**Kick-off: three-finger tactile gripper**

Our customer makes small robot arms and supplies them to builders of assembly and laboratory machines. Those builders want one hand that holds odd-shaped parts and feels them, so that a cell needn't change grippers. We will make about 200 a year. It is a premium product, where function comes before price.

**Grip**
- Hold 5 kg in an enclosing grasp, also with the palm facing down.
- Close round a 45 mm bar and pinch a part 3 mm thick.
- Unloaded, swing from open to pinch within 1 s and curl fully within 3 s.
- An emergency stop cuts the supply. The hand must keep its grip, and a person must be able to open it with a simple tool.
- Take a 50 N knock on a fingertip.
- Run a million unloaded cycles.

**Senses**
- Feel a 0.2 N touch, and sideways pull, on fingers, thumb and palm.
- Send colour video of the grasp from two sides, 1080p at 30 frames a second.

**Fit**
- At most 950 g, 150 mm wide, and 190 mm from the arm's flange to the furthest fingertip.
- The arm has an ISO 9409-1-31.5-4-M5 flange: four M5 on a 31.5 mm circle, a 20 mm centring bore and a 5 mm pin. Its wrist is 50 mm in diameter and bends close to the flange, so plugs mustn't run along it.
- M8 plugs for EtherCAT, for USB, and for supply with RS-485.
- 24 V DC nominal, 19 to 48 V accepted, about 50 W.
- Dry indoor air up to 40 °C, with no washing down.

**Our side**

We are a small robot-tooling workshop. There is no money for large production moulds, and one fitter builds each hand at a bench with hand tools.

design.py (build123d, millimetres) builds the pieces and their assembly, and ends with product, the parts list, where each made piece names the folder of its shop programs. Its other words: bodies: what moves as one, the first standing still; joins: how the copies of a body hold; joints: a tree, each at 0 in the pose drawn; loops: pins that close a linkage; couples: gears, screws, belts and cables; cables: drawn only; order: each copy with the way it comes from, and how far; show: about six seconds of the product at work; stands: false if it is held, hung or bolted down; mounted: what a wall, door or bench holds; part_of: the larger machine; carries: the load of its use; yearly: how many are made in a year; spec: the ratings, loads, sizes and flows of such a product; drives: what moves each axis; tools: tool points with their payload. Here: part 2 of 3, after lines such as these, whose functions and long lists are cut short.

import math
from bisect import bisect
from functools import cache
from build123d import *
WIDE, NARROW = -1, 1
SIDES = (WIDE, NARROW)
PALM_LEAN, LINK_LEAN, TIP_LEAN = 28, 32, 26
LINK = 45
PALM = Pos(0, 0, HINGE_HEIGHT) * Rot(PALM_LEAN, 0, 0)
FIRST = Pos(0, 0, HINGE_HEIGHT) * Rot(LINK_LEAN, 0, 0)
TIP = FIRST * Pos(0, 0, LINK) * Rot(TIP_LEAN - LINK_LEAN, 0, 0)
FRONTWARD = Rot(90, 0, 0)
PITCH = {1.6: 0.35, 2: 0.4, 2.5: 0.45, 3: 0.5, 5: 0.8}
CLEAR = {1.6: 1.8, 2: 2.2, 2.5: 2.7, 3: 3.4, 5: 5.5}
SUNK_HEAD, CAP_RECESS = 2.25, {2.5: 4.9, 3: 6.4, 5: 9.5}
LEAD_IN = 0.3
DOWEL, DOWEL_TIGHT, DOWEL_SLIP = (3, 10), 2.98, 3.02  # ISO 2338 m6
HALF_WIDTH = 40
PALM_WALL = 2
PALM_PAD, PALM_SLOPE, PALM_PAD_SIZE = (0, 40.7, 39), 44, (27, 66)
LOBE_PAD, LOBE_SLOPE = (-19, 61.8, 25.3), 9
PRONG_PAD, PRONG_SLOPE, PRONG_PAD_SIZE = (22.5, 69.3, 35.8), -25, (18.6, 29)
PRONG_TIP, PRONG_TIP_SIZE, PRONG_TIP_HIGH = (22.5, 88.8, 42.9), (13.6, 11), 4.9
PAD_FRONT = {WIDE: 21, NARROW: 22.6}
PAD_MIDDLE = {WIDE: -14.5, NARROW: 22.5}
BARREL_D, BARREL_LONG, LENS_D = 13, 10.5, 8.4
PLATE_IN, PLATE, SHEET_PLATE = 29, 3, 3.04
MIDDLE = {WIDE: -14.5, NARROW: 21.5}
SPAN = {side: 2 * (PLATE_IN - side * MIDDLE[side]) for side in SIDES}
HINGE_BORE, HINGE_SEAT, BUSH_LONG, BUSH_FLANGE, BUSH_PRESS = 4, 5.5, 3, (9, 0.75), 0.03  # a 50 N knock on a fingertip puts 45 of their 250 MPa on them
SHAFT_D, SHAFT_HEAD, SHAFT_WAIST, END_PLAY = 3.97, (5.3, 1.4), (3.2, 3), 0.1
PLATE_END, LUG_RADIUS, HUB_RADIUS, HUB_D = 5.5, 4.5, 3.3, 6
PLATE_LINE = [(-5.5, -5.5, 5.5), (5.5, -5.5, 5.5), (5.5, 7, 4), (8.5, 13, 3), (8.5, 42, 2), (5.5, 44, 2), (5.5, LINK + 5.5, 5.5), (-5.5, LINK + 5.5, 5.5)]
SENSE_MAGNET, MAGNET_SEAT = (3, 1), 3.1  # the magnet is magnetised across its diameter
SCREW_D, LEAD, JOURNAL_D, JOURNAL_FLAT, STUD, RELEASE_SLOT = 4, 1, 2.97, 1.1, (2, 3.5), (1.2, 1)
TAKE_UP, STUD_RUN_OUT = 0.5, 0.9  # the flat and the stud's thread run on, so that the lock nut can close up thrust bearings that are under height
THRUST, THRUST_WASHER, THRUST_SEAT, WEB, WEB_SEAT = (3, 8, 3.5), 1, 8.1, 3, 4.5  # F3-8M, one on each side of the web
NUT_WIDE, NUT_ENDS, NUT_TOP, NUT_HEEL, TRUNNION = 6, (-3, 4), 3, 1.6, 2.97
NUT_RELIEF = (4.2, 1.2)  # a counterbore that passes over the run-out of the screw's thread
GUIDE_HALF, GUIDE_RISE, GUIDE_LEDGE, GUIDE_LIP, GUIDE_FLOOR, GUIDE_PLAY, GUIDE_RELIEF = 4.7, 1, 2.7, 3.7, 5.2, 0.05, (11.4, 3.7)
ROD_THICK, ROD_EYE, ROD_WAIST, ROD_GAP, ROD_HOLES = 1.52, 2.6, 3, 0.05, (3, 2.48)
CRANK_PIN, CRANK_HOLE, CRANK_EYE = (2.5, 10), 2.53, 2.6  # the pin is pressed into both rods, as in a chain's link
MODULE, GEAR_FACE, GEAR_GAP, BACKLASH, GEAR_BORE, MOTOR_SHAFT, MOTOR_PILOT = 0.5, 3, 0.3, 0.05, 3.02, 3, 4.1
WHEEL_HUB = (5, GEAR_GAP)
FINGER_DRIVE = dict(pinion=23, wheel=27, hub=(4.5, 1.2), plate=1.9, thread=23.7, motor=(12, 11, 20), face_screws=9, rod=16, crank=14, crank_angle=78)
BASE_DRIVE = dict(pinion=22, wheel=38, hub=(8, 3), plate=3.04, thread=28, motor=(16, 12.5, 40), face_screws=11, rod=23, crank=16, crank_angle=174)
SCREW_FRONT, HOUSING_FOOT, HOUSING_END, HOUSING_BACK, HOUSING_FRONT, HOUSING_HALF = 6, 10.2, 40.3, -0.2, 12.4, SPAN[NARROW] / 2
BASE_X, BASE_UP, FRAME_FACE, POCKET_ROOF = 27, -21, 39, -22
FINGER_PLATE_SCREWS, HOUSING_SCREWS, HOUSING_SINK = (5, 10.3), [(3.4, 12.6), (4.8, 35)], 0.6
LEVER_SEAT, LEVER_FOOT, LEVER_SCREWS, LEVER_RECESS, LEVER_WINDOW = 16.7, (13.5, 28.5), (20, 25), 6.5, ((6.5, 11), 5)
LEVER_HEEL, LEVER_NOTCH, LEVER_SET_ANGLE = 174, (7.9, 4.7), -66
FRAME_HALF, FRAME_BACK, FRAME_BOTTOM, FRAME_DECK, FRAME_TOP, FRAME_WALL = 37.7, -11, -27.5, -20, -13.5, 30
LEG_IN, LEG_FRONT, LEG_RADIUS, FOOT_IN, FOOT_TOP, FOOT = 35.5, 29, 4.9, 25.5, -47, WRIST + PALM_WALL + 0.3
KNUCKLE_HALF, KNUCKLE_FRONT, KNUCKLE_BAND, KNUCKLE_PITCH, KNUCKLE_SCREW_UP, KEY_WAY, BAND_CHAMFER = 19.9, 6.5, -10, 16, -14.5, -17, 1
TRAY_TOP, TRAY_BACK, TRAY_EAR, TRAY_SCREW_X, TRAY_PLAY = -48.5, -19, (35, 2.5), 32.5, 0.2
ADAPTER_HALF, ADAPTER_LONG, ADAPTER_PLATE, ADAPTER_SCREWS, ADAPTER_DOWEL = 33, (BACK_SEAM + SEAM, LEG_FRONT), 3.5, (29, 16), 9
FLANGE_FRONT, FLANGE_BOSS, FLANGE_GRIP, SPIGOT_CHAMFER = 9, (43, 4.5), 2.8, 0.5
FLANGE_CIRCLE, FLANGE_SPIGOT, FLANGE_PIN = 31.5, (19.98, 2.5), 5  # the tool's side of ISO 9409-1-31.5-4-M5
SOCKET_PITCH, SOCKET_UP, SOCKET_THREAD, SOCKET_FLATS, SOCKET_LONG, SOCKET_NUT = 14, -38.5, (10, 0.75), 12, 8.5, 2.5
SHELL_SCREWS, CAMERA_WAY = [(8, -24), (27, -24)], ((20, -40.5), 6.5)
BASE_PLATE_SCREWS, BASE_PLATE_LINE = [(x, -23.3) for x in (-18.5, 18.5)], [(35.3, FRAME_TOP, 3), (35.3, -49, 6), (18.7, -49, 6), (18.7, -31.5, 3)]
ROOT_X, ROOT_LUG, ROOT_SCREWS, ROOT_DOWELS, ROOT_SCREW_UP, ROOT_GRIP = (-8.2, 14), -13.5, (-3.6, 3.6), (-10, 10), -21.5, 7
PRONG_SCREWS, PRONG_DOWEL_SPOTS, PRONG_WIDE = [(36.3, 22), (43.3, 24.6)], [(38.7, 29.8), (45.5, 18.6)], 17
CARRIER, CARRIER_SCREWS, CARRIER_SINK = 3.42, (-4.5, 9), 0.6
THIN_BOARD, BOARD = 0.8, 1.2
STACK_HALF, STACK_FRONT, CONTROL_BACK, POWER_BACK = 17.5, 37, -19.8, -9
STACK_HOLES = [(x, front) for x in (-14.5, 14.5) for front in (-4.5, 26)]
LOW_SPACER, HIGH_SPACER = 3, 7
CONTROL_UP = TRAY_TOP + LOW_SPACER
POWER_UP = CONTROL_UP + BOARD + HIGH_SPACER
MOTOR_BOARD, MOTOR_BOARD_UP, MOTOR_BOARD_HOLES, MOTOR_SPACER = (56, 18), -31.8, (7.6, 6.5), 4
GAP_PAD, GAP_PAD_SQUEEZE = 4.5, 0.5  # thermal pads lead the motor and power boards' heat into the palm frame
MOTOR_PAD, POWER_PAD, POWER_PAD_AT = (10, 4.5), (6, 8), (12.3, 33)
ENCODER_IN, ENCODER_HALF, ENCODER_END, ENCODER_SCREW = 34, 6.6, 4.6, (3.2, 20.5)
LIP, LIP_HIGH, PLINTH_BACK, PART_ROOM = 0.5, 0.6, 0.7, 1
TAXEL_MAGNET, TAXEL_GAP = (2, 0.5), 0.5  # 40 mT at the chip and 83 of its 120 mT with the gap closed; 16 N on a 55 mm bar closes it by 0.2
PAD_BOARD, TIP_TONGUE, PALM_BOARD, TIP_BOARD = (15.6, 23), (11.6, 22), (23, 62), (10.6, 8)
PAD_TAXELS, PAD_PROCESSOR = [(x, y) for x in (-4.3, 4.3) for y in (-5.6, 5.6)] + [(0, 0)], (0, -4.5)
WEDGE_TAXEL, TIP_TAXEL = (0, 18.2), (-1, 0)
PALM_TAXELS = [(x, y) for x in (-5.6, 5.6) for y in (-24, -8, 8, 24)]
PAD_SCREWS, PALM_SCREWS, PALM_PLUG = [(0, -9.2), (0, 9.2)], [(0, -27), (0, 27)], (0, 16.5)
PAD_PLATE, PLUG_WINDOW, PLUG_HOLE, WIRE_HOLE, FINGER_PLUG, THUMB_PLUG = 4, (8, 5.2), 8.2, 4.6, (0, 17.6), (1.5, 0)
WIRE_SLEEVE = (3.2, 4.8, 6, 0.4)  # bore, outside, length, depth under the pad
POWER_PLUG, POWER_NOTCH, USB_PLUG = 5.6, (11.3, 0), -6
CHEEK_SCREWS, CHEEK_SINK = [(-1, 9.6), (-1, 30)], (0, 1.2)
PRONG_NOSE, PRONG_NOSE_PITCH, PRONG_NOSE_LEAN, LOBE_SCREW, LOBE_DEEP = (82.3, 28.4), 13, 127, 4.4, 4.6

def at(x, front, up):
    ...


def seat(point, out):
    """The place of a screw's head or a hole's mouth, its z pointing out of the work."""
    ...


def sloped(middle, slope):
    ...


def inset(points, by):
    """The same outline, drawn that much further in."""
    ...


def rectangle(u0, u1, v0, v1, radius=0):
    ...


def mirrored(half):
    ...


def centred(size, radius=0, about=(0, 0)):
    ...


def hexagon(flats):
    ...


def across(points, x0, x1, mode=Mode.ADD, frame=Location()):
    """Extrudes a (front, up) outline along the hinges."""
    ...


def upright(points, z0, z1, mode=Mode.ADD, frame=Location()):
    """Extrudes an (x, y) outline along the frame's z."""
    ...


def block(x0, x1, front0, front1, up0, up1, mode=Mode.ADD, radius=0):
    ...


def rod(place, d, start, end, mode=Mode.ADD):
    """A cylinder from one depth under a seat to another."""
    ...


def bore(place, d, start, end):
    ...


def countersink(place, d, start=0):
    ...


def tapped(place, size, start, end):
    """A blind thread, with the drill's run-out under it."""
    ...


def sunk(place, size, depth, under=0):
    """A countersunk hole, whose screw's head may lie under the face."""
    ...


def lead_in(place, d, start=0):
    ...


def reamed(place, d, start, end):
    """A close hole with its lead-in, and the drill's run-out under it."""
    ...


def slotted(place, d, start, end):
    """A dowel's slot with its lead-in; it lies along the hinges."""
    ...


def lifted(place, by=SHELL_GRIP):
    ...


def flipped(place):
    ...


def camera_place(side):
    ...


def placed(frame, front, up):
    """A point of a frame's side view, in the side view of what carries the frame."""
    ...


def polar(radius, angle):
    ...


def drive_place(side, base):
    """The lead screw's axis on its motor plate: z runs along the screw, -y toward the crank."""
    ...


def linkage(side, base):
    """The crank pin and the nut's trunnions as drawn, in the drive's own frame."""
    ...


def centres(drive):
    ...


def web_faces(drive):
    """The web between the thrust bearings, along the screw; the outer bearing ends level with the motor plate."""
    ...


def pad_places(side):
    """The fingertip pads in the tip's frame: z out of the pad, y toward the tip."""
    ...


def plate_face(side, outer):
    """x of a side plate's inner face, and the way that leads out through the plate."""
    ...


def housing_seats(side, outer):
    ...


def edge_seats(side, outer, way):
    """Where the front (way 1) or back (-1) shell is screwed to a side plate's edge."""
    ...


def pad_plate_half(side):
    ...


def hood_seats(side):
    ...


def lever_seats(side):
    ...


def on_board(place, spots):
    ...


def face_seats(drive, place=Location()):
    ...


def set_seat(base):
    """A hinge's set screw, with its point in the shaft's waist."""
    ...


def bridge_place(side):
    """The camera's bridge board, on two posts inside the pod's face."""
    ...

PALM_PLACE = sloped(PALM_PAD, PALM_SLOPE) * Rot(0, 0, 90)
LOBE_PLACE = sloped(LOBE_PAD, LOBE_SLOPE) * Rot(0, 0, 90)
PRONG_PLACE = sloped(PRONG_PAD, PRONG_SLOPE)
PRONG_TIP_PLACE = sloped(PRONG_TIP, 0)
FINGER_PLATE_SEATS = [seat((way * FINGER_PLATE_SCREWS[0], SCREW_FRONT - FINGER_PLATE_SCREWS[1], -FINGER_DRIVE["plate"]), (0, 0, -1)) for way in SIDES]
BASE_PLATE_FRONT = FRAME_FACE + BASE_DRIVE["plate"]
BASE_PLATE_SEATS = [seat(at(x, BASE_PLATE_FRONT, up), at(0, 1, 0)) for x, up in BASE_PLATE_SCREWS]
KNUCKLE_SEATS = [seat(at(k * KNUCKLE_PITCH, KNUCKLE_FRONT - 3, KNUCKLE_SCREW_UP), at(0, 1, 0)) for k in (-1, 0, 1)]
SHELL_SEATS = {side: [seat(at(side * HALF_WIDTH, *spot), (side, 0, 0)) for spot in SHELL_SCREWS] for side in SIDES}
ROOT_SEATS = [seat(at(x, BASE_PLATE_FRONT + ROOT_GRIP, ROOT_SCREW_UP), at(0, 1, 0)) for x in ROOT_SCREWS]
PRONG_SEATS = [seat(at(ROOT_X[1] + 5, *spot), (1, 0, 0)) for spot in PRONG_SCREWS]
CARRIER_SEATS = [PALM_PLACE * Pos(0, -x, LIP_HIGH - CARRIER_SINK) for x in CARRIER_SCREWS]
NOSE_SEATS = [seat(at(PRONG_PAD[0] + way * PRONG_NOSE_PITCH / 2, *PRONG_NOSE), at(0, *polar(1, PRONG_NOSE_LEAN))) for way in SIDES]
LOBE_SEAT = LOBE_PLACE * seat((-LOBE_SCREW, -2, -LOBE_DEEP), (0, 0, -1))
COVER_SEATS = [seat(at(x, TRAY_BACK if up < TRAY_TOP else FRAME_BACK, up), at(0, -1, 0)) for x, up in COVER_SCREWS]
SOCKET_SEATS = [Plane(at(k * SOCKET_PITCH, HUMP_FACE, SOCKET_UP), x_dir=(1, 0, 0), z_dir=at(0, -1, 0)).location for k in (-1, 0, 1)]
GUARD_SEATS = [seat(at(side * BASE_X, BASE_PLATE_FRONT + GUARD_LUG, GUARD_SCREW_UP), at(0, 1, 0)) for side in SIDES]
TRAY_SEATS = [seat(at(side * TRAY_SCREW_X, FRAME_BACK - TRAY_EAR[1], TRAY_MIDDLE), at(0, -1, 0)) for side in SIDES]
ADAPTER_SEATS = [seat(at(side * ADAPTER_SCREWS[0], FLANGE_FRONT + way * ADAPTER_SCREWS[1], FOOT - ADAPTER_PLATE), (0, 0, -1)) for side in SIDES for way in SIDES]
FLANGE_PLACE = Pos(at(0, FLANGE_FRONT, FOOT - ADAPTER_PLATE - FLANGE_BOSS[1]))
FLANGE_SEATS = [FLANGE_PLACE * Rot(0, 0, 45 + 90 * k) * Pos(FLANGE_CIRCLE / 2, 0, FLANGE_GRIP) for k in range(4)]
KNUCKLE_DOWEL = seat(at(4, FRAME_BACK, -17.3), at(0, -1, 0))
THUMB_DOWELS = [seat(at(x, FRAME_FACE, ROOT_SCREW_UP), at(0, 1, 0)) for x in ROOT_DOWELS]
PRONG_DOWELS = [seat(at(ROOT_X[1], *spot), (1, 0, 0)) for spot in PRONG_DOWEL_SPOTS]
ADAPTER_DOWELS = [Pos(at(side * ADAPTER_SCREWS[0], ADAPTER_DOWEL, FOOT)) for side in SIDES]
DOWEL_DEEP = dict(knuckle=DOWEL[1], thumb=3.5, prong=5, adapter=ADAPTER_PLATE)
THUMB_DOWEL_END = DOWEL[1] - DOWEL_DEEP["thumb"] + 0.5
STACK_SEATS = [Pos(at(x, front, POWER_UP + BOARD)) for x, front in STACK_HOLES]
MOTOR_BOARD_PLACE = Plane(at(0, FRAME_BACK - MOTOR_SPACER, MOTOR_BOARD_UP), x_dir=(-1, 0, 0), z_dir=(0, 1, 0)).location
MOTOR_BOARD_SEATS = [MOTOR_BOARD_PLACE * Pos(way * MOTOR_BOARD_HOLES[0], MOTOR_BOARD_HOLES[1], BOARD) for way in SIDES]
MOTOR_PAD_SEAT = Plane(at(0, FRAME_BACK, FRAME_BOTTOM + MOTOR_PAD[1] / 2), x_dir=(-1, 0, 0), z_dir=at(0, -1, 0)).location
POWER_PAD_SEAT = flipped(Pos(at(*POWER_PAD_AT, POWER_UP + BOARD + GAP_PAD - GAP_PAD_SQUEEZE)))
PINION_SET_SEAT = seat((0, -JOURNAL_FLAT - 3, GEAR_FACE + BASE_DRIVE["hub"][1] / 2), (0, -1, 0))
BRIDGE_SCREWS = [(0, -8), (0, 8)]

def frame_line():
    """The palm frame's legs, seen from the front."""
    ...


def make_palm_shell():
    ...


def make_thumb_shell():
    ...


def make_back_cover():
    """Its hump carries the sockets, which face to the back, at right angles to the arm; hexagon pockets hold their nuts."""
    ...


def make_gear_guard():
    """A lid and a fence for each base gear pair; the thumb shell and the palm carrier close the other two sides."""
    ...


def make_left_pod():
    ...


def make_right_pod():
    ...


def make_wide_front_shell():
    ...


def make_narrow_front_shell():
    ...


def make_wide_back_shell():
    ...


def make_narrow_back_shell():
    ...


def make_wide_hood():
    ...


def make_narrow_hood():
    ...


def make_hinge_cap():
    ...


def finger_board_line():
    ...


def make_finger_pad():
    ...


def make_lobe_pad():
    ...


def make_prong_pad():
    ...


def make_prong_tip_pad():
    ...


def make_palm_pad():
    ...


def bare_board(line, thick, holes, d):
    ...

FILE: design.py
def encoder_line(side):
    end, half = ENCODER_END, ENCODER_HALF
    line = [(-end, -end, 3), (end, -end, 3), (end, 11, 2), (half, 14, 2), (half, 39.5, 1.5), (end, 41.5, 1.5),
            (end, LINK + end, 3), (-end, LINK + end, 3), (-end, 41, 0.6), (-half, 41, 1), (-half, 14, 2), (-end, 11, 2)]
    return [(side * front, up, radius) for front, up, radius in line]


BOARD_LINES = {
    "finger": (finger_board_line(), THIN_BOARD, PAD_SCREWS, CLEAR[1.6]),
    "thumb": (centred(PAD_BOARD, 1), THIN_BOARD, PAD_SCREWS, CLEAR[1.6]),
    "tip": (centred(TIP_BOARD, 1), THIN_BOARD, [], 0),
    "palm": (centred(PALM_BOARD, 2.5), THIN_BOARD, PALM_SCREWS, CLEAR[1.6]),
    "control": (rectangle(-STACK_HALF, STACK_HALF, -STACK_FRONT, -CONTROL_BACK, 1.5), BOARD, [(x, -front) for x, front in STACK_HOLES], CLEAR[2]),
    "power": (mirrored([(STACK_HALF, -STACK_FRONT, 1.5), (STACK_HALF, -POWER_BACK, 1.5), (POWER_NOTCH[0], -POWER_BACK, 1.5), (POWER_NOTCH[0], -POWER_NOTCH[1], 1)]),
              BOARD, [(x, -front) for x, front in STACK_HOLES], CLEAR[2]),
    "motor": (centred(MOTOR_BOARD, 1.5), BOARD, [(way * MOTOR_BOARD_HOLES[0], MOTOR_BOARD_HOLES[1]) for way in SIDES], CLEAR[2]),
    **{side: (encoder_line(side), THIN_BOARD, [(side * front, up) for front, up in (*CHEEK_SCREWS, ENCODER_SCREW)], CLEAR[2]) for side in SIDES},
}


def encoder_place(side):
    """The encoder board's chip side faces the magnets; its plugs lie under the cheek."""
    return Plane(at(side * (ENCODER_IN + THIN_BOARD), 0, 0), x_dir=(0, -side, 0), z_dir=(-side, 0, 0)).location


def make_finger_hall_board():
    return bare_board(*BOARD_LINES["finger"])


def make_thumb_hall_board():
    return bare_board(*BOARD_LINES["thumb"])


def make_tip_hall_board():
    return bare_board(*BOARD_LINES["tip"])


def make_palm_hall_board():
    return bare_board(*BOARD_LINES["palm"])


def make_control_board():
    return bare_board(*BOARD_LINES["control"])


def make_power_board():
    return bare_board(*BOARD_LINES["power"])


def make_motor_board():
    return bare_board(*BOARD_LINES["motor"])


def make_wide_encoder_board():
    return bare_board(*BOARD_LINES[WIDE])


def make_narrow_encoder_board():
    return bare_board(*BOARD_LINES[NARROW])


# ---------------------------------------------------------------- finger frames

def side_plate_holes(side, outer):
    x, way = plate_face(side, outer)
    for up in (0, LINK):
        reamed(seat(at(x, 0, up), (-way, 0, 0)), HINGE_SEAT, 0, PLATE + 1)
    for place in housing_seats(side, outer):
        sunk(place, 2, PLATE + 1, HOUSING_SINK)
    for place in edge_seats(side, outer, 1) + edge_seats(side, outer, -1):
        tapped(place, 1.6, 0, 4.3)


def make_crank_plate(side):
    x, crank = side * PLATE_IN, BASE_DRIVE["crank"]
    arm = Rot(BASE_DRIVE["crank_angle"] + PALM_LEAN - LINK_LEAN, 0, 0)
    near, far = side * (BASE_X - NUT_WIDE / 2), side * (BASE_X + NUT_WIDE / 2)
    with BuildPart() as plate:
        across(PLATE_LINE, x, x + side * PLATE)
        across([(-5, 2), (5, 2), (3.7, 8), (-3.7, 8)], x, x + side * PLATE, frame=arm)
        across([(-5, 2), (5, 2), (CRANK_EYE - 0.4, crank + CRANK_EYE, 2.4), (0.4 - CRANK_EYE, crank + CRANK_EYE, 2.4)], near, far, frame=arm)
        across(rectangle(-8, 8, 0, PLATE_END), near, x, Mode.SUBTRACT, arm)
        reamed(arm * seat(at(far, 0, crank), (side, 0, 0)), CRANK_HOLE, 0, NUT_WIDE)
        for spot in (*CHEEK_SCREWS, ENCODER_SCREW):
            post = seat(at(side * ENCODER_IN, *spot), (side, 0, 0))
            rod(post, 4, 0, ENCODER_IN - PLATE_IN - PLATE)
            bore(post, 2, 0, ENCODER_IN - PLATE_IN)
        side_plate_holes(side, True)
    return plate.part


def make_inner_plate(side):
    x, way = plate_face(side, False)
    with BuildPart() as plate:
        across(PLATE_LINE, x, x + way * SHEET_PLATE)
        side_plate_holes(side, False)
    return plate.part


def bearing_seat(place, drive):
    """For the outer thrust bearing, and the journal's bush in the web."""
    mouth, (near, far) = flipped(place), web_faces(drive)
    bore(mouth, THRUST_SEAT, 0, near)
    lead_in(mouth, THRUST_SEAT)
    reamed(mouth, WEB_SEAT, near, far)


def nut_guide(place, drive, end):
    """A T-slot for the nut under a channel that keeps the rods on its trunnions, and a pocket for the inner thrust bearing."""
    web, neck, (wide, long) = web_faces(drive)[1], NUT_WIDE / 2 + GUIDE_PLAY, GUIDE_RELIEF
    half = [(GUIDE_HALF, -8), (GUIDE_HALF, GUIDE_LEDGE), (neck, GUIDE_LEDGE), (neck, GUIDE_LIP), (GUIDE_HALF, GUIDE_LIP), (GUIDE_HALF, GUIDE_FLOOR)]
    upright(mirrored([(x, y, 0) for x, y in half]), web + long / 2, end, Mode.SUBTRACT, place)
    upright(rectangle(-wide / 2, wide / 2, web, web + long, 1.65), -GUIDE_FLOOR, 8, Mode.SUBTRACT, place * FRONTWARD)


def make_housing(side):
    middle, half, drive = MIDDLE[side], SPAN[side] / 2, FINGER_DRIVE
    wall, axis = web_faces(drive)[1], Pos(at(MIDDLE[side], SCREW_FRONT, HOUSING_FOOT))
    with BuildPart() as housing:
        block(middle - half, middle + half, HOUSING_BACK, SCREW_FRONT + GUIDE_RISE, HOUSING_FOOT, HOUSING_END)
        block(middle - HOUSING_HALF, middle + HOUSING_HALF, SCREW_FRONT, HOUSING_FRONT, HOUSING_FOOT, HOUSING_FOOT + wall)
        nut_guide(axis, drive, HOUSING_END)
        bearing_seat(axis, drive)
        for place in FINGER_PLATE_SEATS:
            bore(axis * place, 2, 0, drive["plate"] + wall)
        for outer in (True, False):
            for place in housing_seats(side, outer):
                tapped(place, 2, PLATE - HOUSING_SINK, 5.7)
    return housing.part


def hub_half(side):
    """Half the room between a hinge's bushes, less its end play."""
    return SPAN[side] / 2 - BUSH_FLANGE[1] - END_PLAY / 2


def make_tip_lever(side):
    """Its hubs reach to the bushes; the notch behind the crank's eye clears the lead screw."""
    crank, end = polar(FINGER_DRIVE["crank"], FINGER_DRIVE["crank_angle"] + LINK_LEAN - TIP_LEAN), seat(at(hub_half(side), 0, 0), (1, 0, 0))
    chin = crank[1] - CRANK_EYE
    with BuildPart() as lever:
        across([(*polar(HUB_RADIUS * math.sqrt(2), LEVER_HEEL), HUB_RADIUS), (*LEVER_NOTCH, 2.45), (crank[0] - 1.4, chin, CRANK_EYE), (LEVER_SEAT, chin, CRANK_EYE),
                (LEVER_SEAT, LEVER_FOOT[1]), (7.7, LEVER_FOOT[1], 3), (-5.1, -0.1, 1)], -NUT_WIDE / 2, NUT_WIDE / 2)
        rod(end, HUB_D, 0, 2 * hub_half(side))
        for mouth in (end, flipped(lifted(end, -2 * hub_half(side)))):
            reamed(mouth, HINGE_BORE, 0, hub_half(side))
        reamed(seat(at(side * NUT_WIDE / 2, *crank), (side, 0, 0)), CRANK_HOLE, 0, NUT_WIDE)
        bore(seat(at(NUT_WIDE / 2, *LEVER_WINDOW[0]), (1, 0, 0)), LEVER_WINDOW[1], 0, NUT_WIDE)
        bore(set_seat(False), 2.5, -0.2, 4.4)
        for up in LEVER_SCREWS:
            tapped(seat(at(0, LEVER_SEAT, up), at(0, 1, 0)), 2, 0, 6.8)
    return lever.part


def make_pad_plate(side):
    places, half, line = pad_places(side), pad_plate_half(side), finger_board_line()
    frame = Pos(PAD_MIDDLE[side] - places[0].position.X, 0, 0) * places[0]
    foot, end, shoulder = -PAD_BOARD[1] / 2 + PLINTH_BACK, TIP_TONGUE[1] - 0.4, PAD_BOARD[1] / 2 + 1
    with BuildPart() as plate:
        upright([(-half, foot, 1), (half, foot, 1), (half, shoulder, 2), (half - 2.6, end, 1.5), (2.6 - half, end, 1.5), (-half, shoulder, 2)],
                -0.3 - PAD_PLATE, -0.3, frame=frame)
        if PAD_FRONT[side] - 0.3 - PAD_PLATE > LEVER_SEAT + 0.1:
            block(MIDDLE[side] - 4.5, MIDDLE[side] + 4.5, LEVER_SEAT, PAD_FRONT[side] - 1, *LEVER_FOOT)
        for place in places:
            upright(inset(line, PLINTH_BACK), -0.3, LIP_HIGH, frame=place)
            upright(centred(PLUG_WINDOW, 1.6, FINGER_PLUG), -6, 1, Mode.SUBTRACT, place)
            for screw in on_board(place, PAD_SCREWS):
                bore(screw, 1.6, 0, 6)
        for place in lever_seats(side):
            bore(place, LEVER_RECESS, -2, 0)
            sunk(place, 2, 6)
        for place in hood_seats(side):
            tapped(place, 1.6, 0, 3.6)
    return plate.part


def make_wide_crank_plate():
    return make_crank_plate(WIDE)


def make_narrow_crank_plate():
    return make_crank_plate(NARROW)


def make_wide_inner_plate():
    return make_inner_plate(WIDE)


def make_narrow_inner_plate():
    return make_inner_plate(NARROW)


def make_wide_drive_housing():
    return make_housing(WIDE)


def make_narrow_drive_housing():
    return make_housing(NARROW)


def make_wide_tip_lever():
    return make_tip_lever(WIDE)


def make_narrow_tip_lever():
    return make_tip_lever(NARROW)


def make_wide_pad_plate():
    return make_pad_plate(WIDE)


def make_narrow_pad_plate():
    return make_pad_plate(NARROW)


def motor_holes(drive, place):
    """In a motor plate: the thrust bearing's hole, the gearbox's pilot and its face screws."""
    bore(place, THRUST_SEAT, 0, drive["plate"])
    bore(place * Pos(0, centres(drive), 0), MOTOR_PILOT, 0, drive["plate"])
    for screw in face_seats(drive, place):
        sunk(screw, 2, drive["plate"])


def make_finger_motor_plate():
    drive, half = FINGER_DRIVE, SPAN[NARROW] / 2 - 0.1
    with BuildPart() as plate:
        upright([(-half, SCREW_FRONT - HOUSING_FRONT - 0.3, 1), (half, SCREW_FRONT - HOUSING_FRONT - 0.3, 1),
                 (half, centres(drive) + 5.6, 4), (-half, centres(drive) + 5.6, 4)], -drive["plate"], 0)
        motor_holes(drive, Location())
        for place in FINGER_PLATE_SEATS:
            sunk(place, 2, drive["plate"])
    return plate.part


# ---------------------------------------------------------------- palm chassis

def make_palm_frame():
    """A deck with both base drives' guides, on two legs whose feet stand on the flange adapter; a post under it takes the power board's heat."""
    arch = [(LEG_IN, FRAME_BOTTOM, LEG_RADIUS), (LEG_IN, FOOT_TOP, LEG_RADIUS), (FOOT_IN, FOOT_TOP, 0), (FOOT_IN, FOOT, 0)]
    with BuildPart() as frame:
        upright(frame_line(), FRAME_BACK, LEG_FRONT, frame=FRONTWARD)
        upright(mirrored(arch), FRAME_BACK, LEG_FRONT, Mode.SUBTRACT, FRONTWARD)
        block(-FRAME_HALF, FRAME_HALF, LEG_FRONT, FRAME_FACE, FRAME_BOTTOM, FRAME_DECK)
        block(-FRAME_HALF, FRAME_HALF, FRAME_WALL, FRAME_FACE, FRAME_DECK, FRAME_TOP)
        block(-KNUCKLE_HALF, KNUCKLE_HALF, FRAME_WALL, FRAME_FACE, KEY_WAY, FRAME_TOP, Mode.SUBTRACT)
        block(-KNUCKLE_HALF, KNUCKLE_HALF, FRAME_BACK, -LUG_RADIUS, FRAME_DECK, KNUCKLE_BAND)
        block(-STACK_HALF - 0.5, STACK_HALF + 0.5, -3, FRAME_WALL - 1.5, FRAME_BOTTOM, POCKET_ROOF, Mode.SUBTRACT, LEG_RADIUS)
        upright(centred(POWER_PAD), POWER_PAD_SEAT.position.Z - FRAME_BOTTOM, 0, frame=POWER_PAD_SEAT)
        for side in SIDES:
            axis = PALM.inverse() * drive_place(side, True)
            nut_guide(axis, BASE_DRIVE, FRAME_FACE - FRAME_BACK)
            bearing_seat(axis, BASE_DRIVE)
            bore(seat(at(side * FRAME_HALF, *CAMERA_WAY[0]), (side, 0, 0)), CAMERA_WAY[1], 0, 4)
            for place in SHELL_SEATS[side]:
                tapped(place, 2, HALF_WIDTH - FRAME_HALF, 6.7)
        for place in KNUCKLE_SEATS:
            bore(place, 2.5, 0, 16)
        for place in BASE_PLATE_SEATS:
            tapped(place, 2.5, BASE_DRIVE["plate"], 8.8)
        for place in ROOT_SEATS:
            tapped(place, 3, ROOT_GRIP + BASE_DRIVE["plate"], 16.8)
        for place in COVER_SEATS[2:]:
            bore(place, 2, 0, 7)
        for place in MOTOR_BOARD_SEATS:
            tapped(place, 2, BOARD + MOTOR_SPACER, 10.7)
        for place in TRAY_SEATS:
            tapped(place, 2, TRAY_EAR[1], 6.7)
        for place in ADAPTER_SEATS:
            bore(place, 3, ADAPTER_PLATE, 10)
        reamed(KNUCKLE_DOWEL, DOWEL_TIGHT, 0, 7)
        for place in THUMB_DOWELS:
            reamed(place, DOWEL_TIGHT, 0, DOWEL_DEEP["thumb"])
        for place in ADAPTER_DOWELS:
            reamed(flipped(place), DOWEL_SLIP, 0, 7)
    return frame.part


def make_knuckle_bracket():
    r, gap = LUG_RADIUS, BUSH_FLANGE[1] + END_PLAY / 2
    with BuildPart() as bracket:
        across([(-r, FRAME_DECK), (KNUCKLE_FRONT, FRAME_DECK), (KNUCKLE_FRONT, KNUCKLE_BAND - BAND_CHAMFER), (KNUCKLE_FRONT - BAND_CHAMFER, KNUCKLE_BAND),
                (r, KNUCKLE_BAND), (r, r, r), (-r, r, r)], -KNUCKLE_HALF, KNUCKLE_HALF)
        upright(rectangle(plate_face(WIDE, False)[0] - gap, plate_face(NARROW, False)[0] + gap, KNUCKLE_BAND + 0.5, 10, 3.3), -10, 10, Mode.SUBTRACT, FRONTWARD)
        for side in SIDES:
            end = seat(at(side * (PLATE_IN - gap), 0, 0), (side, 0, 0))
            rod(end, 2 * r, 0, PLATE_IN - gap - KNUCKLE_HALF)
            reamed(end, HINGE_BORE, 0, 2 * hub_half(side))
            bore(Pos(MIDDLE[side], 0, 0) * set_seat(True), 2.5, 0, 4.4)
        reamed(KNUCKLE_DOWEL, DOWEL_SLIP, -FRAME_BACK - r, DOWEL_DEEP["knuckle"] + 0.5)
        for place in KNUCKLE_SEATS:
            bore(place, CLEAR[2.5], 0, 10)
            bore(place, CAP_RECESS[2.5], -4, 0)
    return bracket.part


def make_base_motor_plate():
    drive = BASE_DRIVE
    with BuildPart() as plate:
        upright(mirrored(BASE_PLATE_LINE), FRAME_FACE, BASE_PLATE_FRONT, frame=FRONTWARD)
        for side in SIDES:
            motor_holes(drive, PALM.inverse() * drive_place(side, True))
        for place in BASE_PLATE_SEATS:
            sunk(place, 2.5, drive["plate"])
        for place in ROOT_SEATS:
            bore(place, CLEAR[3], 0, 12)
        for place, hole in zip(THUMB_DOWELS, (reamed, slotted)):
            hole(flipped(place), DOWEL_SLIP, 0, drive["plate"])
        for place in GUARD_SEATS:
            bore(place, 2, 0, 6)
    return plate.part


def make_board_tray():
    """It carries the board stack, and slides out backward between the frame's feet."""
    half, (ear, thick) = FOOT_IN - TRAY_PLAY, TRAY_EAR
    line = [(half, LEG_FRONT, 2), (half, FRAME_BACK + 3.4, 0), (half - 2, FRAME_BACK + 3.4, 1.65), (half - 2, FRAME_BACK, 1.65), (ear, FRAME_BACK, 0),
            (ear, FRAME_BACK - thick, 0), (half, FRAME_BACK - thick, 1.65), (half, TRAY_BACK, 2)]
    with BuildPart() as tray:
        upright(mirrored([(x, -front, radius) for x, front, radius in line]), FOOT, TRAY_TOP)
        for place in STACK_SEATS:
            bore(place, 2, 0, 18)
        for place in TRAY_SEATS:
            bore(place, CLEAR[2], 0, thick)
        for place in COVER_SEATS[:2]:
            tapped(place, 2, 0, 4.4)
    return tray.part


def make_flange_adapter():
    """It is bolted to the robot first; the hand goes onto its dowels, and is screwed on from the arm's side, outside the wrist."""
    (boss_d, high), (spigot, long) = FLANGE_BOSS, FLANGE_SPIGOT
    with BuildPart() as adapter:
        rod(FLANGE_PLACE, spigot, 0, long)
        chamfer(adapter.edges().sort_by(Axis.Z)[0], SPIGOT_CHAMFER)
        rod(FLANGE_PLACE, boss_d, -high, 0)
        block(-boss_d, boss_d, ADAPTER_LONG[1], boss_d, FOOT - ADAPTER_PLATE - high, FOOT, Mode.SUBTRACT)
        block(-ADAPTER_HALF, ADAPTER_HALF, *ADAPTER_LONG, FOOT - ADAPTER_PLATE, FOOT, radius=1)
        for place in FLANGE_SEATS:
            bore(place, CLEAR[5], 0, FLANGE_GRIP)
            bore(place, CAP_RECESS[5], -high - ADAPTER_PLATE, 0)
        reamed(flipped(FLANGE_PLACE * Pos(0, FLANGE_CIRCLE / 2, 0)), FLANGE_PIN, 0, high + ADAPTER_PLATE)
        for place in ADAPTER_SEATS:
            sunk(place, 3, ADAPTER_PLATE)
        for place in ADAPTER_DOWELS:
            reamed(place, DOWEL_TIGHT, 0, ADAPTER_PLATE)
    return adapter.part


def pad_seat_line(place, half):
    return [placed(place, way * half, LIP_HIGH) for way in (-1, 1)]


def make_thumb_support():
    seat_up, lobe = LIP_HIGH - CARRIER, sloped(LOBE_PAD, LOBE_SLOPE)
    palm, half = sloped(PALM_PAD, PALM_SLOPE), PAD_BOARD[0] / 2 - PLINTH_BACK
    root = [placed(PALM, BASE_PLATE_FRONT, -30), placed(PALM, BASE_PLATE_FRONT, FRAME_TOP), placed(palm, -5, seat_up),
            placed(palm, 12, seat_up), (49, 24, 2), (48.5, 15.5, 3), (40, 15.5, 6)]
    nose = [(41, 16.5, 2), (41, 25, 2), (*placed(lobe, -half, -3.2), 3.3), *pad_seat_line(lobe, half),
            (*placed(lobe, half, -LOBE_DEEP), 1), (*placed(lobe, 0, -LOBE_DEEP), 4), (52, 16.5, 6)]
    lug = [(*placed(PALM, BASE_PLATE_FRONT + out, ROOT_SCREW_UP + up), radius) for out, up, radius in ((0, -5, 0), (0, 5, 0), (7, 5, 2), (7, -5, 2))]
    reach = PAD_BOARD[1] / 2 - PLINTH_BACK
    with BuildPart() as support:
        across(root, *ROOT_X)
        across(nose, LOBE_PAD[0] - reach, ROOT_X[0])
        across(lug, ROOT_LUG, ROOT_X[0])
        for place in ROOT_SEATS:
            bore(PALM * place, CLEAR[3], 0, ROOT_GRIP)
            bore(PALM * place, CAP_RECESS[3], -30, 0)
        for place, hole in zip(THUMB_DOWELS, (reamed, slotted)):
            hole(PALM * flipped(place), DOWEL_SLIP, BASE_DRIVE["plate"], THUMB_DOWEL_END)
        for place in PRONG_SEATS:
            tapped(place, 3, 5, 10.8)
        for place in PRONG_DOWELS:
            reamed(place, DOWEL_TIGHT, 0, DOWEL_DEEP["prong"])
        for place in CARRIER_SEATS:
            tapped(place, 2.5, CARRIER - CARRIER_SINK, 8.7)
        for place in on_board(LOBE_PLACE, PAD_SCREWS):  # the lobe's three threads run right through
            bore(place, 1.6, THIN_BOARD, 8)
        bore(LOBE_PLACE * Pos(*THUMB_PLUG), PLUG_HOLE, -1, 10)
        bore(LOBE_SEAT, 1.6, 0, LOBE_DEEP + LIP_HIGH)
    return support.part

def make_prong_support():
    x, half, tip = PRONG_PAD[0], PAD_BOARD[1] / 2 - PLINTH_BACK, TIP_BOARD[1] / 2 - PLINTH_BACK
    nose = Pos(at(0, *PRONG_NOSE)) * Rot(PRONG_NOSE_LEAN, 0, 0)
    under = lambda along, depth=2.2: placed(PRONG_PLACE, along, -depth)
    beam = [(29, 17, 3), (37.7, 34.5, 3), (*under(-22.3), 4), under(half), placed(nose, -3.5, 0), placed(nose, 6, 0), (66, 15.5, 12), (45, 15, 10)]
    plinth = [under(-half - 3), (*under(-half), 1.7), *pad_seat_line(PRONG_PLACE, half), under(half, 4), under(-half - 3, 4)]
    post = [placed(nose, -3.5, 0), (PRONG_TIP[1] + tip, 40), *pad_seat_line(PRONG_TIP_PLACE, tip)[::-1],
            (PRONG_TIP[1] - tip, under(half)[1], 1.7), (*under(half), 1.7), under(half, 0), under(half - 3, 5)]
    with BuildPart() as support:
        across(beam, x - PRONG_WIDE / 2, x + PRONG_WIDE / 2)
        across(plinth, x - PAD_BOARD[0] / 2 + PLINTH_BACK, x + PAD_BOARD[0] / 2 - PLINTH_BACK)
        across(post, x - TIP_BOARD[0] / 2 + PLINTH_BACK, x + TIP_BOARD[0] / 2 - PLINTH_BACK)
        for place in PRONG_SEATS:
            bore(place, CLEAR[3], 0, 5)
            bore(place, CAP_RECESS[3], -PRONG_WIDE, 0)
        for place in PRONG_DOWELS:
            reamed(flipped(place), DOWEL_SLIP, 0, PRONG_WIDE)
        for place in on_board(PRONG_PLACE, PAD_SCREWS):
            tapped(place, 1.6, THIN_BOARD, 4.6)
        bore(PRONG_PLACE * Pos(*THUMB_PLUG), PLUG_HOLE, -1, 22)
        bore(PRONG_TIP_PLACE, WIRE_HOLE, -1, 12)
        for place in NOSE_SEATS:
            tapped(place, 1.6, 0, 4.2)
    return support.part


def make_palm_carrier():
    with BuildPart() as carrier:
        upright(inset(centred(PALM_BOARD, 2.5), PLINTH_BACK), LIP_HIGH - CARRIER, LIP_HIGH)
        upright(centred(PLUG_WINDOW, 1.6, PALM_PLUG), -4, 1, Mode.SUBTRACT)
        for place in on_board(Location(), PALM_SCREWS):
            bore(place, 1.6, 0, 5)
        for place in CARRIER_SEATS:
            sunk(PALM_PLACE.inverse() * place, 2.5, CARRIER, CARRIER_SINK)
    return carrier.part


# ---------------------------------------------------------------- shafts, screws, gears and rods

def turned(points, mode=Mode.ADD):
    """Revolves (diameter, z) points about z."""
    with BuildSketch(Plane.XZ) as half:
        Polygon(*[(d / 2, z) for d, z in points], align=None)
    revolve(half.sketch, Axis.Z, mode=mode)


def shaft_long(side):
    return SPAN[side] + 2 * (BUSH_LONG - BUSH_FLANGE[1]) + END_PLAY


def shaft_profile(side):
    (head, high), long = SHAFT_HEAD, shaft_long(side)
    return [(0, -long), (SHAFT_D - 2 * LEAD_IN, -long), (SHAFT_D, LEAD_IN - long), (SHAFT_D, 0), (head, 0), (head, high), (0, high)]


def make_hinge_shaft(side):
    """The set screw bites in its waist, so it goes in at any angle and no burr keeps it in."""
    long, (waist, wide) = shaft_long(side), SHAFT_WAIST
    with BuildPart() as shaft:
        turned(shaft_profile(side))
        turned([(d, (way * wide - long) / 2) for d, way in ((waist, -1), (SHAFT_D, -1), (SHAFT_D, 1), (waist, 1))], Mode.SUBTRACT)
        bore(Pos(0, 0, SHAFT_HEAD[1]), MAGNET_SEAT, 0, SENSE_MAGNET[1])
    return shaft.part


def gear_back(drive):
    return -drive["plate"] - GEAR_GAP - GEAR_FACE


def lead_screw_profile(drive):
    shoulder, back = web_faces(drive)[1] + THRUST[2], gear_back(drive) + TAKE_UP + STUD_RUN_OUT
    tip, end = shoulder + drive["thread"], back - STUD[1]
    return [(0, tip), (SCREW_D - 1.2, tip), (SCREW_D, tip - 0.6), (SCREW_D, shoulder), (JOURNAL_D, shoulder),
            (JOURNAL_D, back), (STUD[0], back), (STUD[0], end + 0.25), (STUD[0] - 0.5, end), (0, end)]


def make_lead_screw(drive):
    """A base screw's tip is slotted: with the supply cut, a screwdriver through the back cover opens the grip."""
    (wide, deep), tip = RELEASE_SLOT, lead_screw_profile(drive)[0][1]
    with BuildPart() as screw:
        turned(lead_screw_profile(drive))
        block(-2, 2, JOURNAL_FLAT - 0.01, 2, gear_back(drive), TAKE_UP - drive["plate"], Mode.SUBTRACT)
        if drive is BASE_DRIVE:
            block(-3, 3, -wide / 2, wide / 2, tip - deep, tip, Mode.SUBTRACT)
    return screw.part


def make_gear(teeth, hub, set_screw=None):
    pitch, pressure = MODULE * teeth / 2, math.radians(20)
    base, root, top = pitch * math.cos(pressure), pitch - 1.25 * MODULE, pitch + MODULE
    involute = lambda r: math.tan(a := math.acos(min(base / r, 1))) - a
    half = lambda r: (math.pi * MODULE / 2 - BACKLASH) / (2 * pitch) + involute(pitch) - involute(r)
    edges, step, spot = [], 2 * math.pi / teeth, lambda r, angle: Vector(r * math.cos(angle), r * math.sin(angle))
    for k in range(teeth):
        rising, falling = ([spot(r, k * step + way * half(r)) for r in (root, pitch, top)] for way in (-1, 1))
        edges += [Edge.make_three_point_arc(*rising), Edge.make_line(rising[-1], falling[-1]), Edge.make_three_point_arc(*falling[::-1]),
                  Edge.make_line(falling[0], spot(root, (k + 1) * step - half(root)))]
    with BuildPart() as gear:
        extrude(Face(Wire(edges)), GEAR_FACE, dir=(0, 0, 1))
        rod(Location(), hub[0], -GEAR_FACE - hub[1], -GEAR_FACE)
        with BuildSketch() as hole:
            Circle(GEAR_BORE / 2)
            with Locations((0, -JOURNAL_FLAT - 1)):
                Rectangle(4, 2, mode=Mode.SUBTRACT)
        extrude(hole.sketch, GEAR_FACE + hub[1], mode=Mode.SUBTRACT)
        if set_screw:
            bore(set_screw, 2, 0, 3.2)
    return gear.part


def make_wide_hinge_shaft():
    return make_hinge_shaft(WIDE)


def make_narrow_hinge_shaft():
    return make_hinge_shaft(NARROW)


def make_finger_lead_screw():
    return make_lead_screw(FINGER_DRIVE)


def make_base_lead_screw():
    return make_lead_screw(BASE_DRIVE)


def make_finger_wheel():
    return make_gear(FINGER_DRIVE["wheel"], WHEEL_HUB)


def make_finger_pinion():
    return make_gear(FINGER_DRIVE["pinion"], FINGER_DRIVE["hub"])


def make_base_wheel():
    return make_gear(BASE_DRIVE["wheel"], WHEEL_HUB)


def make_base_pinion():
    return make_gear(BASE_DRIVE["pinion"], BASE_DRIVE["hub"], PINION_SET_SEAT)


def make_sliding_nut():
    """Its wings run in the T-slot; its heel is sloped to clear the tip lever's hub."""
    (near, far), reach = NUT_ENDS, GUIDE_HALF - 0.15
    sole, wing = GUIDE_PLAY / 2 - GUIDE_FLOOR, -GUIDE_LIP - GUIDE_PLAY / 2
    with BuildPart() as nut:
        across([(sole, near, 0.4), (NUT_TOP, near, 1), (NUT_TOP, far, 1), (-ROD_EYE, far, 0.5), (sole, NUT_HEEL, 0.5)], -reach, reach)
        for way in SIDES:
            across(rectangle(wing, NUT_TOP, near, far), way * NUT_WIDE / 2, way * reach, Mode.SUBTRACT)
        rod(seat((reach, 0, 0), (1, 0, 0)), TRUNNION, 0, 2 * reach)
        bore(Pos(0, 0, far), SCREW_D, 0, far - near)
        bore(flipped(Pos(0, 0, near)), NUT_RELIEF[0], 0, NUT_RELIEF[1])
    return nut.part


def make_rod(drive):
    """Its lead-ins face the nut and the crank."""
    eye, waist, long = ROD_EYE, ROD_WAIST / 2, drive["rod"]
    half = [(eye, -eye, eye), (eye, eye - 0.8, 2), (waist, eye + 1.8, 3), (waist, long - eye - 1.8, 3), (eye, long - eye + 0.8, 2), (eye, long + eye, eye)]
    with BuildPart() as link:
        upright(mirrored(half), -ROD_THICK, 0)
        for y, d in zip((0, long), ROD_HOLES):
            bore(Pos(0, y, 0), d, 0, ROD_THICK)
            countersink(Pos(0, y, 0), d + LEAD_IN)
    return link.part


def make_base_rod():
    return make_rod(BASE_DRIVE)


def make_finger_rod():
    return make_rod(FINGER_DRIVE)


# ---------------------------------------------------------------- bought parts

@cache
def make_screw(kind, size, long):
    pitch = PITCH.get(size, 0.4)
    shank = [(size, 0.6 * pitch - long), (size - 1.2 * pitch, -long), (0, -long)]
    head = {"ISO4762": {1.6: 3, 2: 3.8, 2.5: 4.5, 3: 5.5, 5: 8.5}.get(size), "ISO7045": 2 * size, "ISO10642": 2.24 * size, "ISO4026": size, "TAPPING": 1.9 * size}[kind]
    high = {"ISO4762": size, "ISO7045": 0.8 * size, "TAPPING": 0.83 * size}.get(kind, 0)
    with BuildPart() as screw:
        if kind == "ISO10642":
            turned([(0, 0), (head, 0), (size, (size - head) / 2), *shank])
        elif kind == "ISO4026":
            turned([(0, 0), (size, 0), *shank])
        else:
            crown_d = head - 0.3 if kind == "ISO4762" else 0.65 * head
            turned([(0, high), (crown_d, high), (head, high * (0.9 if kind == "ISO4762" else 0.45)), (head, 0), (size, 0), *shank])
        with BuildSketch(Plane.XY.offset(high)) as socket:
            if kind in ("ISO7045", "TAPPING"):
                Rectangle(size, size / 4)
                Rectangle(size / 4, size)
            else:
                RegularPolygon({"ISO4762": 0.4, "ISO10642": 0.31, "ISO4026": 0.25}[kind] * size, 6, major_radius=False)
        extrude(socket.sketch, -0.45 * size, mode=Mode.SUBTRACT)
    return screw.part


@cache
def make_ring(inside, outside, high):
    with BuildPart() as ring:
        rod(Location(), outside, -high, 0)
        if inside:
            bore(Location(), inside, -high, 0)
    return ring.part


@cache
def make_pin(d, long):
    with BuildPart() as pin:
        rod(Location(), d, -long, 0)
        chamfer(pin.edges().filter_by(GeomType.CIRCLE), d / 10)
    return pin.part


def make_hinge_bush():
    (flange, thick), outside = BUSH_FLANGE, HINGE_SEAT + BUSH_PRESS
    with BuildPart() as bush:
        turned([(HINGE_BORE, thick), (flange, thick), (flange, 0), (outside, 0), (outside, thick - BUSH_LONG), (HINGE_BORE, thick - BUSH_LONG)])
    return bush.part


def make_nut(d, flats, high):
    with BuildPart() as nut:
        upright(hexagon(flats), 0, high)
        bore(Location(), d, -high, 0)
    return nut.part


def make_gap_pad(size):
    with BuildPart() as pad:
        upright(centred(size), 0, GAP_PAD)
    return pad.part


def make_gearmotor(drive):
    d, gearbox, motor = drive["motor"]
    with BuildPart() as case:
        turned([(MOTOR_SHAFT + 0.05, 4), (MOTOR_SHAFT + 0.05, -1), (4, -1), (4, 0), (d, 0), (d, gearbox - 0.2), (d - 0.6, gearbox),
                (d, gearbox + 0.2), (d, gearbox + motor - 1.2), (d - 1, gearbox + motor), (0, gearbox + motor), (0, 4)])
        for way in SIDES:
            bore(Pos(way * drive["face_screws"] / 2, 0, 0), 2, -4, 0)
    return case.part


def make_motor_shaft(drive):
    with BuildPart() as shaft:
        rod(Location(), MOTOR_SHAFT, -4, drive["hub"][1] - gear_back(drive))
        block(-2, 2, -2, -JOURNAL_FLAT, -12, -drive["plate"] - GEAR_GAP, Mode.SUBTRACT)
    return shaft.part


def make_camera():
    with BuildPart() as camera:
        turned([(0, -0.3), (2.4, -0.4), (4.6, -0.9), (5.2, -0.9), (5.8, -0.2), (LENS_D, -0.2), (LENS_D, -7), (0, -7)])
    return camera.part


def make_camera_bridge():
    with BuildPart() as bridge:
        upright(centred((16, 21), 1.5), 0, 1)
        upright(centred((8, 8)), 1, 2)
        for spot in BRIDGE_SCREWS:
            bore(Pos(*spot), CLEAR[1.6], -1, 0)
    return bridge.part


def make_socket():
    with BuildPart() as socket:
        upright(hexagon(SOCKET_FLATS), 0, 2)
        rod(Location(), SOCKET_THREAD[0], 0, SOCKET_LONG)
        bore(Location(), 8, -2, 5)
        rod(Location(), 5, -1.5, 5)
    return socket.part


# ---------------------------------------------------------------- where the copies go

AXES = [(WIDE, True), (WIDE, False), (NARROW, True), (NARROW, False)]
AXIS_NAMES = ["wide base", "wide middle", "narrow base", "narrow middle"]
FINGER_PADS = [TIP * place for side in SIDES for place in pad_places(side)]


def hinge_place(base):
    return FIRST * Pos(0, 0, 0 if base else LINK)


def bush_places(side, base):
    return [hinge_place(base) * seat((x, 0, 0), (-way, 0, 0)) for x, way in (plate_face(side, outer) for outer in (True, False))]


def shaft_place(side, base):
    """The head stops on the outer bush."""
    return (PALM if base else TIP) * seat((MIDDLE[side] + side * shaft_long(side) / 2, 0, 0), (side, 0, 0))


def drive_of(base):
    return BASE_DRIVE if base else FINGER_DRIVE


def motor_place(side, base):
    return drive_place(side, base) * Pos(0, centres(drive_of(base)), 0)


def rotor_place(side, base):
    """Turned so that a tooth of the pinion lies in a gap of the wheel."""
    return motor_place(side, base) * Rot(0, 0, 180 / drive_of(base)["pinion"])


def wheel_place(side, base):
    return drive_place(side, base) * Pos(0, 0, gear_back(drive_of(base)))


def pinion_place(side, base):
    return flipped(lifted(rotor_place(side, base), gear_back(drive_of(base)) + GEAR_FACE))


def thrust_places(side, base):
    """The outer thrust bearing, then the inner one, each standing on the web."""
    near, far = (lifted(drive_place(side, base), z) for z in web_faces(drive_of(base)))
    return [flipped(near), far]


def rod_places(side, base):
    crank, nut = linkage(side, base)
    along, shift = (crank - nut).normalized(), NUT_WIDE / 2 + ROD_GAP
    return [drive_place(side, base) * Plane(nut + Vector(way * shift, 0, 0), x_dir=along.cross(Vector(-way, 0, 0)), z_dir=(-way, 0, 0)).location for way in SIDES]


def pin_places(side, base):
    """The middle of the crank's pin, then of the nut's trunnions; z points outward."""
    return [drive_place(side, base) * seat(point, (side, 0, 0)) for point in linkage(side, base)]


def magnet_places(place, taxels):
    return [place * Pos(x, y, LIP_HIGH + THIN_BOARD + PART_ROOM + TAXEL_GAP) for x, y in taxels]


def cap_places():
    return [hinge_place(base) * seat((side * HALF_WIDTH, 0, 0), (side, 0, 0)) for side, base in AXES]


def under_board(place):
    return place * Pos(0, 0, LIP_HIGH)


PAD_SETS = [*((place, [*PAD_TAXELS, WEDGE_TAXEL]) for place in FINGER_PADS), (LOBE_PLACE, PAD_TAXELS),
            (PRONG_PLACE, PAD_TAXELS), (PRONG_TIP_PLACE, [TIP_TAXEL]), (PALM_PLACE, PALM_TAXELS)]
DOWEL_PLACES = [lifted(frame * place, -DOWEL_DEEP[joint]) for joint, frame, places in (
    ("knuckle", PALM, [KNUCKLE_DOWEL]), ("thumb", PALM, THUMB_DOWELS), ("prong", Location(), PRONG_DOWELS), ("adapter", PALM, ADAPTER_DOWELS)) for place in places]

if __name__ == "__main__":
    finger_pad, hall_board, thumb_board, cap = make_finger_pad(), make_finger_hall_board(), make_thumb_hall_board(), make_hinge_cap()
    finger_plate, nut, base_rod, finger_rod = make_finger_motor_plate(), make_sliding_nut(), make_base_rod(), make_finger_rod()
    wide_shaft, narrow_shaft, base_screw, finger_screw = make_wide_hinge_shaft(), make_narrow_hinge_shaft(), make_base_lead_screw(), make_finger_lead_screw()
    base_wheel, base_pinion, finger_wheel, finger_pinion = make_base_wheel(), make_base_pinion(), make_finger_wheel(), make_finger_pinion()
    base_motor, finger_motor, base_rotor, finger_rotor = make_gearmotor(BASE_DRIVE), make_gearmotor(FINGER_DRIVE), make_motor_shaft(BASE_DRIVE), make_motor_shaft(FINGER_DRIVE)
    bush, lock_nut, socket_nut = make_hinge_bush(), make_nut(STUD[0], 4, 1.6), make_nut(SOCKET_THREAD[0], SOCKET_FLATS, SOCKET_NUT)
    race, washer = make_ring(THRUST[0] + 0.2, THRUST[1], THRUST[2] - THRUST_WASHER), make_ring(THRUST[0], THRUST[1] - 0.2, THRUST_WASHER)
    camera, bridge, socket = make_camera(), make_camera_bridge(), make_socket()
    assembly = Compound(children=[
        PALM * make_palm_frame(),  # Palm frame-1
        PALM * make_flange_adapter(),  # Flange adapter-1
        PALM * make_board_tray(),  # Board tray-1
        PALM * make_knuckle_bracket(),  # Knuckle bracket-1
        PALM * make_base_motor_plate(),  # Base motor plate-1
        Location() * make_thumb_support(),  # Thumb support-1
        Location() * make_prong_support(),  # Prong support-1
        PALM_PLACE * make_palm_carrier(),  # Palm carrier-1
        PALM * make_palm_shell(),  # Palm shell-1
        PALM * make_thumb_shell(),  # Thumb shell-1
        PALM * make_back_cover(),  # Back cover-1
        PALM * make_gear_guard(),  # Gear guard-1
        PALM * make_left_pod(),  # Left pod-1
        PALM * make_right_pod(),  # Right pod-1
        FIRST * make_wide_crank_plate(),  # Wide crank plate-1
        FIRST * make_narrow_crank_plate(),  # Narrow crank plate-1
        FIRST * make_wide_inner_plate(),  # Wide inner plate-1
        FIRST * make_narrow_inner_plate(),  # Narrow inner plate-1
        FIRST * make_wide_drive_housing(),  # Wide drive housing-1
        FIRST * make_narrow_drive_housing(),  # Narrow drive housing-1
        FIRST * make_wide_front_shell(),  # Wide front shell-1
        FIRST * make_narrow_front_shell(),  # Narrow front shell-1
        FIRST * make_wide_back_shell(),  # Wide back shell-1
        FIRST * make_narrow_back_shell(),  # Narrow back shell-1
        TIP * make_wide_pad_plate(),  # Wide pad plate-1
        TIP * make_narrow_pad_plate(),  # Narrow pad plate-1
        TIP * make_wide_hood(),  # Wide hood-1
        TIP * make_narrow_hood(),  # Narrow hood-1
        TIP * Pos(MIDDLE[WIDE], 0, 0) * make_wide_tip_lever(),  # Wide tip lever-1
        TIP * Pos(MIDDLE[NARROW], 0, 0) * make_narrow_tip_lever(),  # Narrow tip lever-1
        *[place * cap for place in cap_places()],  # Hinge cap
        *[shaft_place(WIDE, base) * wide_shaft for base in (True, False)],  # Wide hinge shaft
        *[shaft_place(NARROW, base) * narrow_shaft for base in (True, False)],  # Narrow hinge shaft
        *[place * bush for axis in AXES for place in bush_places(*axis)],  # Hinge bush
        *[shaft_place(*axis) * Pos(0, 0, SHAFT_HEAD[1] - SENSE_MAGNET[1]) * make_ring(0, *SENSE_MAGNET) for axis in AXES],  # Encoder magnet
        *[(PALM if base else TIP) * Pos(MIDDLE[side], 0, 0) * set_seat(base) * make_screw("ISO4026", 2.5, 3) for side, base in AXES],  # Set screw
        *[drive_place(side, False) * finger_plate for side in SIDES],  # Finger motor plate
        *[motor_place(side, True) * base_motor for side in SIDES],  # Base gearmotor
        *[rotor_place(side, True) * base_rotor for side in SIDES],  # Base motor shaft
        *[motor_place(side, False) * finger_motor for side in SIDES],  # Finger gearmotor
        *[rotor_place(side, False) * finger_rotor for side in SIDES],  # Finger motor shaft
        *[wheel_place(side, True) * base_wheel for side in SIDES],  # Base wheel
        *[pinion_place(side, True) * base_pinion for side in SIDES],  # Base pinion
        *[pinion_place(side, True) * PINION_SET_SEAT * make_screw("ISO4026", 2, 3) for side in SIDES],  # Pinion screw
        *[wheel_place(side, False) * finger_wheel for side in SIDES],  # Finger wheel
        *[pinion_place(side, False) * finger_pinion for side in SIDES],  # Finger pinion
        *[drive_place(side, True) * base_screw for side in SIDES],  # Base lead screw
        *[drive_place(side, False) * finger_screw for side in SIDES],  # Finger lead screw
        *[place * race for axis in AXES for place in thrust_places(*axis)],  # Thrust bearing
        *[lifted(place, THRUST[2] - THRUST_WASHER) * washer for axis in AXES for place in thrust_places(*axis)],  # Thrust bearing washer
        *[flipped(thrust_places(*axis)[0]) * make_ring(THRUST[0], WEB_SEAT + BUSH_PRESS, WEB) for axis in AXES],  # Journal bush
        *[flipped(wheel_place(*axis)) * lock_nut for axis in AXES],  # Lock nut
        *[drive_place(*axis) * Pos(0, 0, linkage(*axis)[1].Z) * nut for axis in AXES],  # Sliding nut
        *[place * base_rod for side in SIDES for place in rod_places(side, True)],  # Base rod
        *[place * finger_rod for side in SIDES for place in rod_places(side, False)],  # Finger rod
        *[lifted(pin_places(*axis)[0], -CRANK_PIN[1] / 2) * make_pin(*CRANK_PIN) for axis in AXES],  # Crank pin
        *[place * make_pin(*DOWEL) for place in DOWEL_PLACES],  # Dowel
        *[place * finger_pad for place in FINGER_PADS],  # Finger pad
        LOBE_PLACE * make_lobe_pad(),  # Lobe pad-1
        PRONG_PLACE * make_prong_pad(),  # Prong pad-1
        PRONG_TIP_PLACE * make_prong_tip_pad(),  # Prong tip pad-1
        PALM_PLACE * make_palm_pad(),  # Palm pad-1
        *[spot * make_ring(0, *TAXEL_MAGNET) for pad in PAD_SETS for spot in magnet_places(*pad)],  # Pad magnet
        *[under_board(place) * hall_board for place in FINGER_PADS],  # Finger Hall board
        *[under_board(place) * thumb_board for place in (LOBE_PLACE, PRONG_PLACE)],  # Thumb Hall board
        under_board(PRONG_TIP_PLACE) * make_tip_hall_board(),  # Tip Hall board-1
        under_board(PALM_PLACE) * make_palm_hall_board(),  # Palm Hall board-1
        FIRST * encoder_place(WIDE) * make_wide_encoder_board(),  # Wide encoder board-1
        FIRST * encoder_place(NARROW) * make_narrow_encoder_board(),  # Narrow encoder board-1
        PALM * Pos(0, 0, CONTROL_UP) * make_control_board(),  # Control board-1
        PALM * Pos(0, 0, POWER_UP) * make_power_board(),  # Power board-1
        PALM * MOTOR_BOARD_PLACE * make_motor_board(),  # Motor board-1
        *[PALM * Pos(at(x, front, TRAY_TOP)) * make_ring(CLEAR[2], 4, LOW_SPACER) for x, front in STACK_HOLES],  # Low spacer
        *[PALM * Pos(at(x, front, CONTROL_UP + BOARD)) * make_ring(CLEAR[2], 4, HIGH_SPACER) for x, front in STACK_HOLES],  # High spacer
        *[PALM * lifted(place, -BOARD - MOTOR_SPACER) * make_ring(CLEAR[2], 4, MOTOR_SPACER) for place in MOTOR_BOARD_SEATS],  # Motor board spacer
        PALM * MOTOR_PAD_SEAT * make_gap_pad(MOTOR_PAD),  # Motor board thermal pad-1
        PALM * POWER_PAD_SEAT * make_gap_pad(POWER_PAD),  # Power board thermal pad-1
        PRONG_TIP_PLACE * Pos(0, 0, -sum(WIRE_SLEEVE[2:])) * make_ring(*WIRE_SLEEVE[:3]),  # Wire sleeve-1
        *[PALM * camera_place(side) * camera for side in SIDES],  # Camera
        *[PALM * bridge_place(side) * bridge for side in SIDES],  # Camera bridge
        PALM * SOCKET_SEATS[0] * socket,  # EtherCAT socket-1
        PALM * SOCKET_SEATS[1] * socket,  # USB socket-1
        PALM * SOCKET_SEATS[2] * socket,  # Supply socket-1
        *[PALM * lifted(place, -PALM_WALL - SOCKET_NUT) * socket_nut for place in SOCKET_SEATS],  # Socket nut
        *[FIRST * place * make_screw("ISO10642", 2, 5) for side in SIDES for outer in (True, False) for place in housing_seats(side, outer)],  # Housing screw
        *[drive_place(side, False) * place * make_screw("ISO10642", 2, 6) for side in SIDES for place in FINGER_PLATE_SEATS],  # Finger plate screw
        *[place * make_screw("ISO10642", 2, 5) for side in SIDES for place in face_seats(FINGER_DRIVE, drive_place(side, False))],  # Finger motor screw
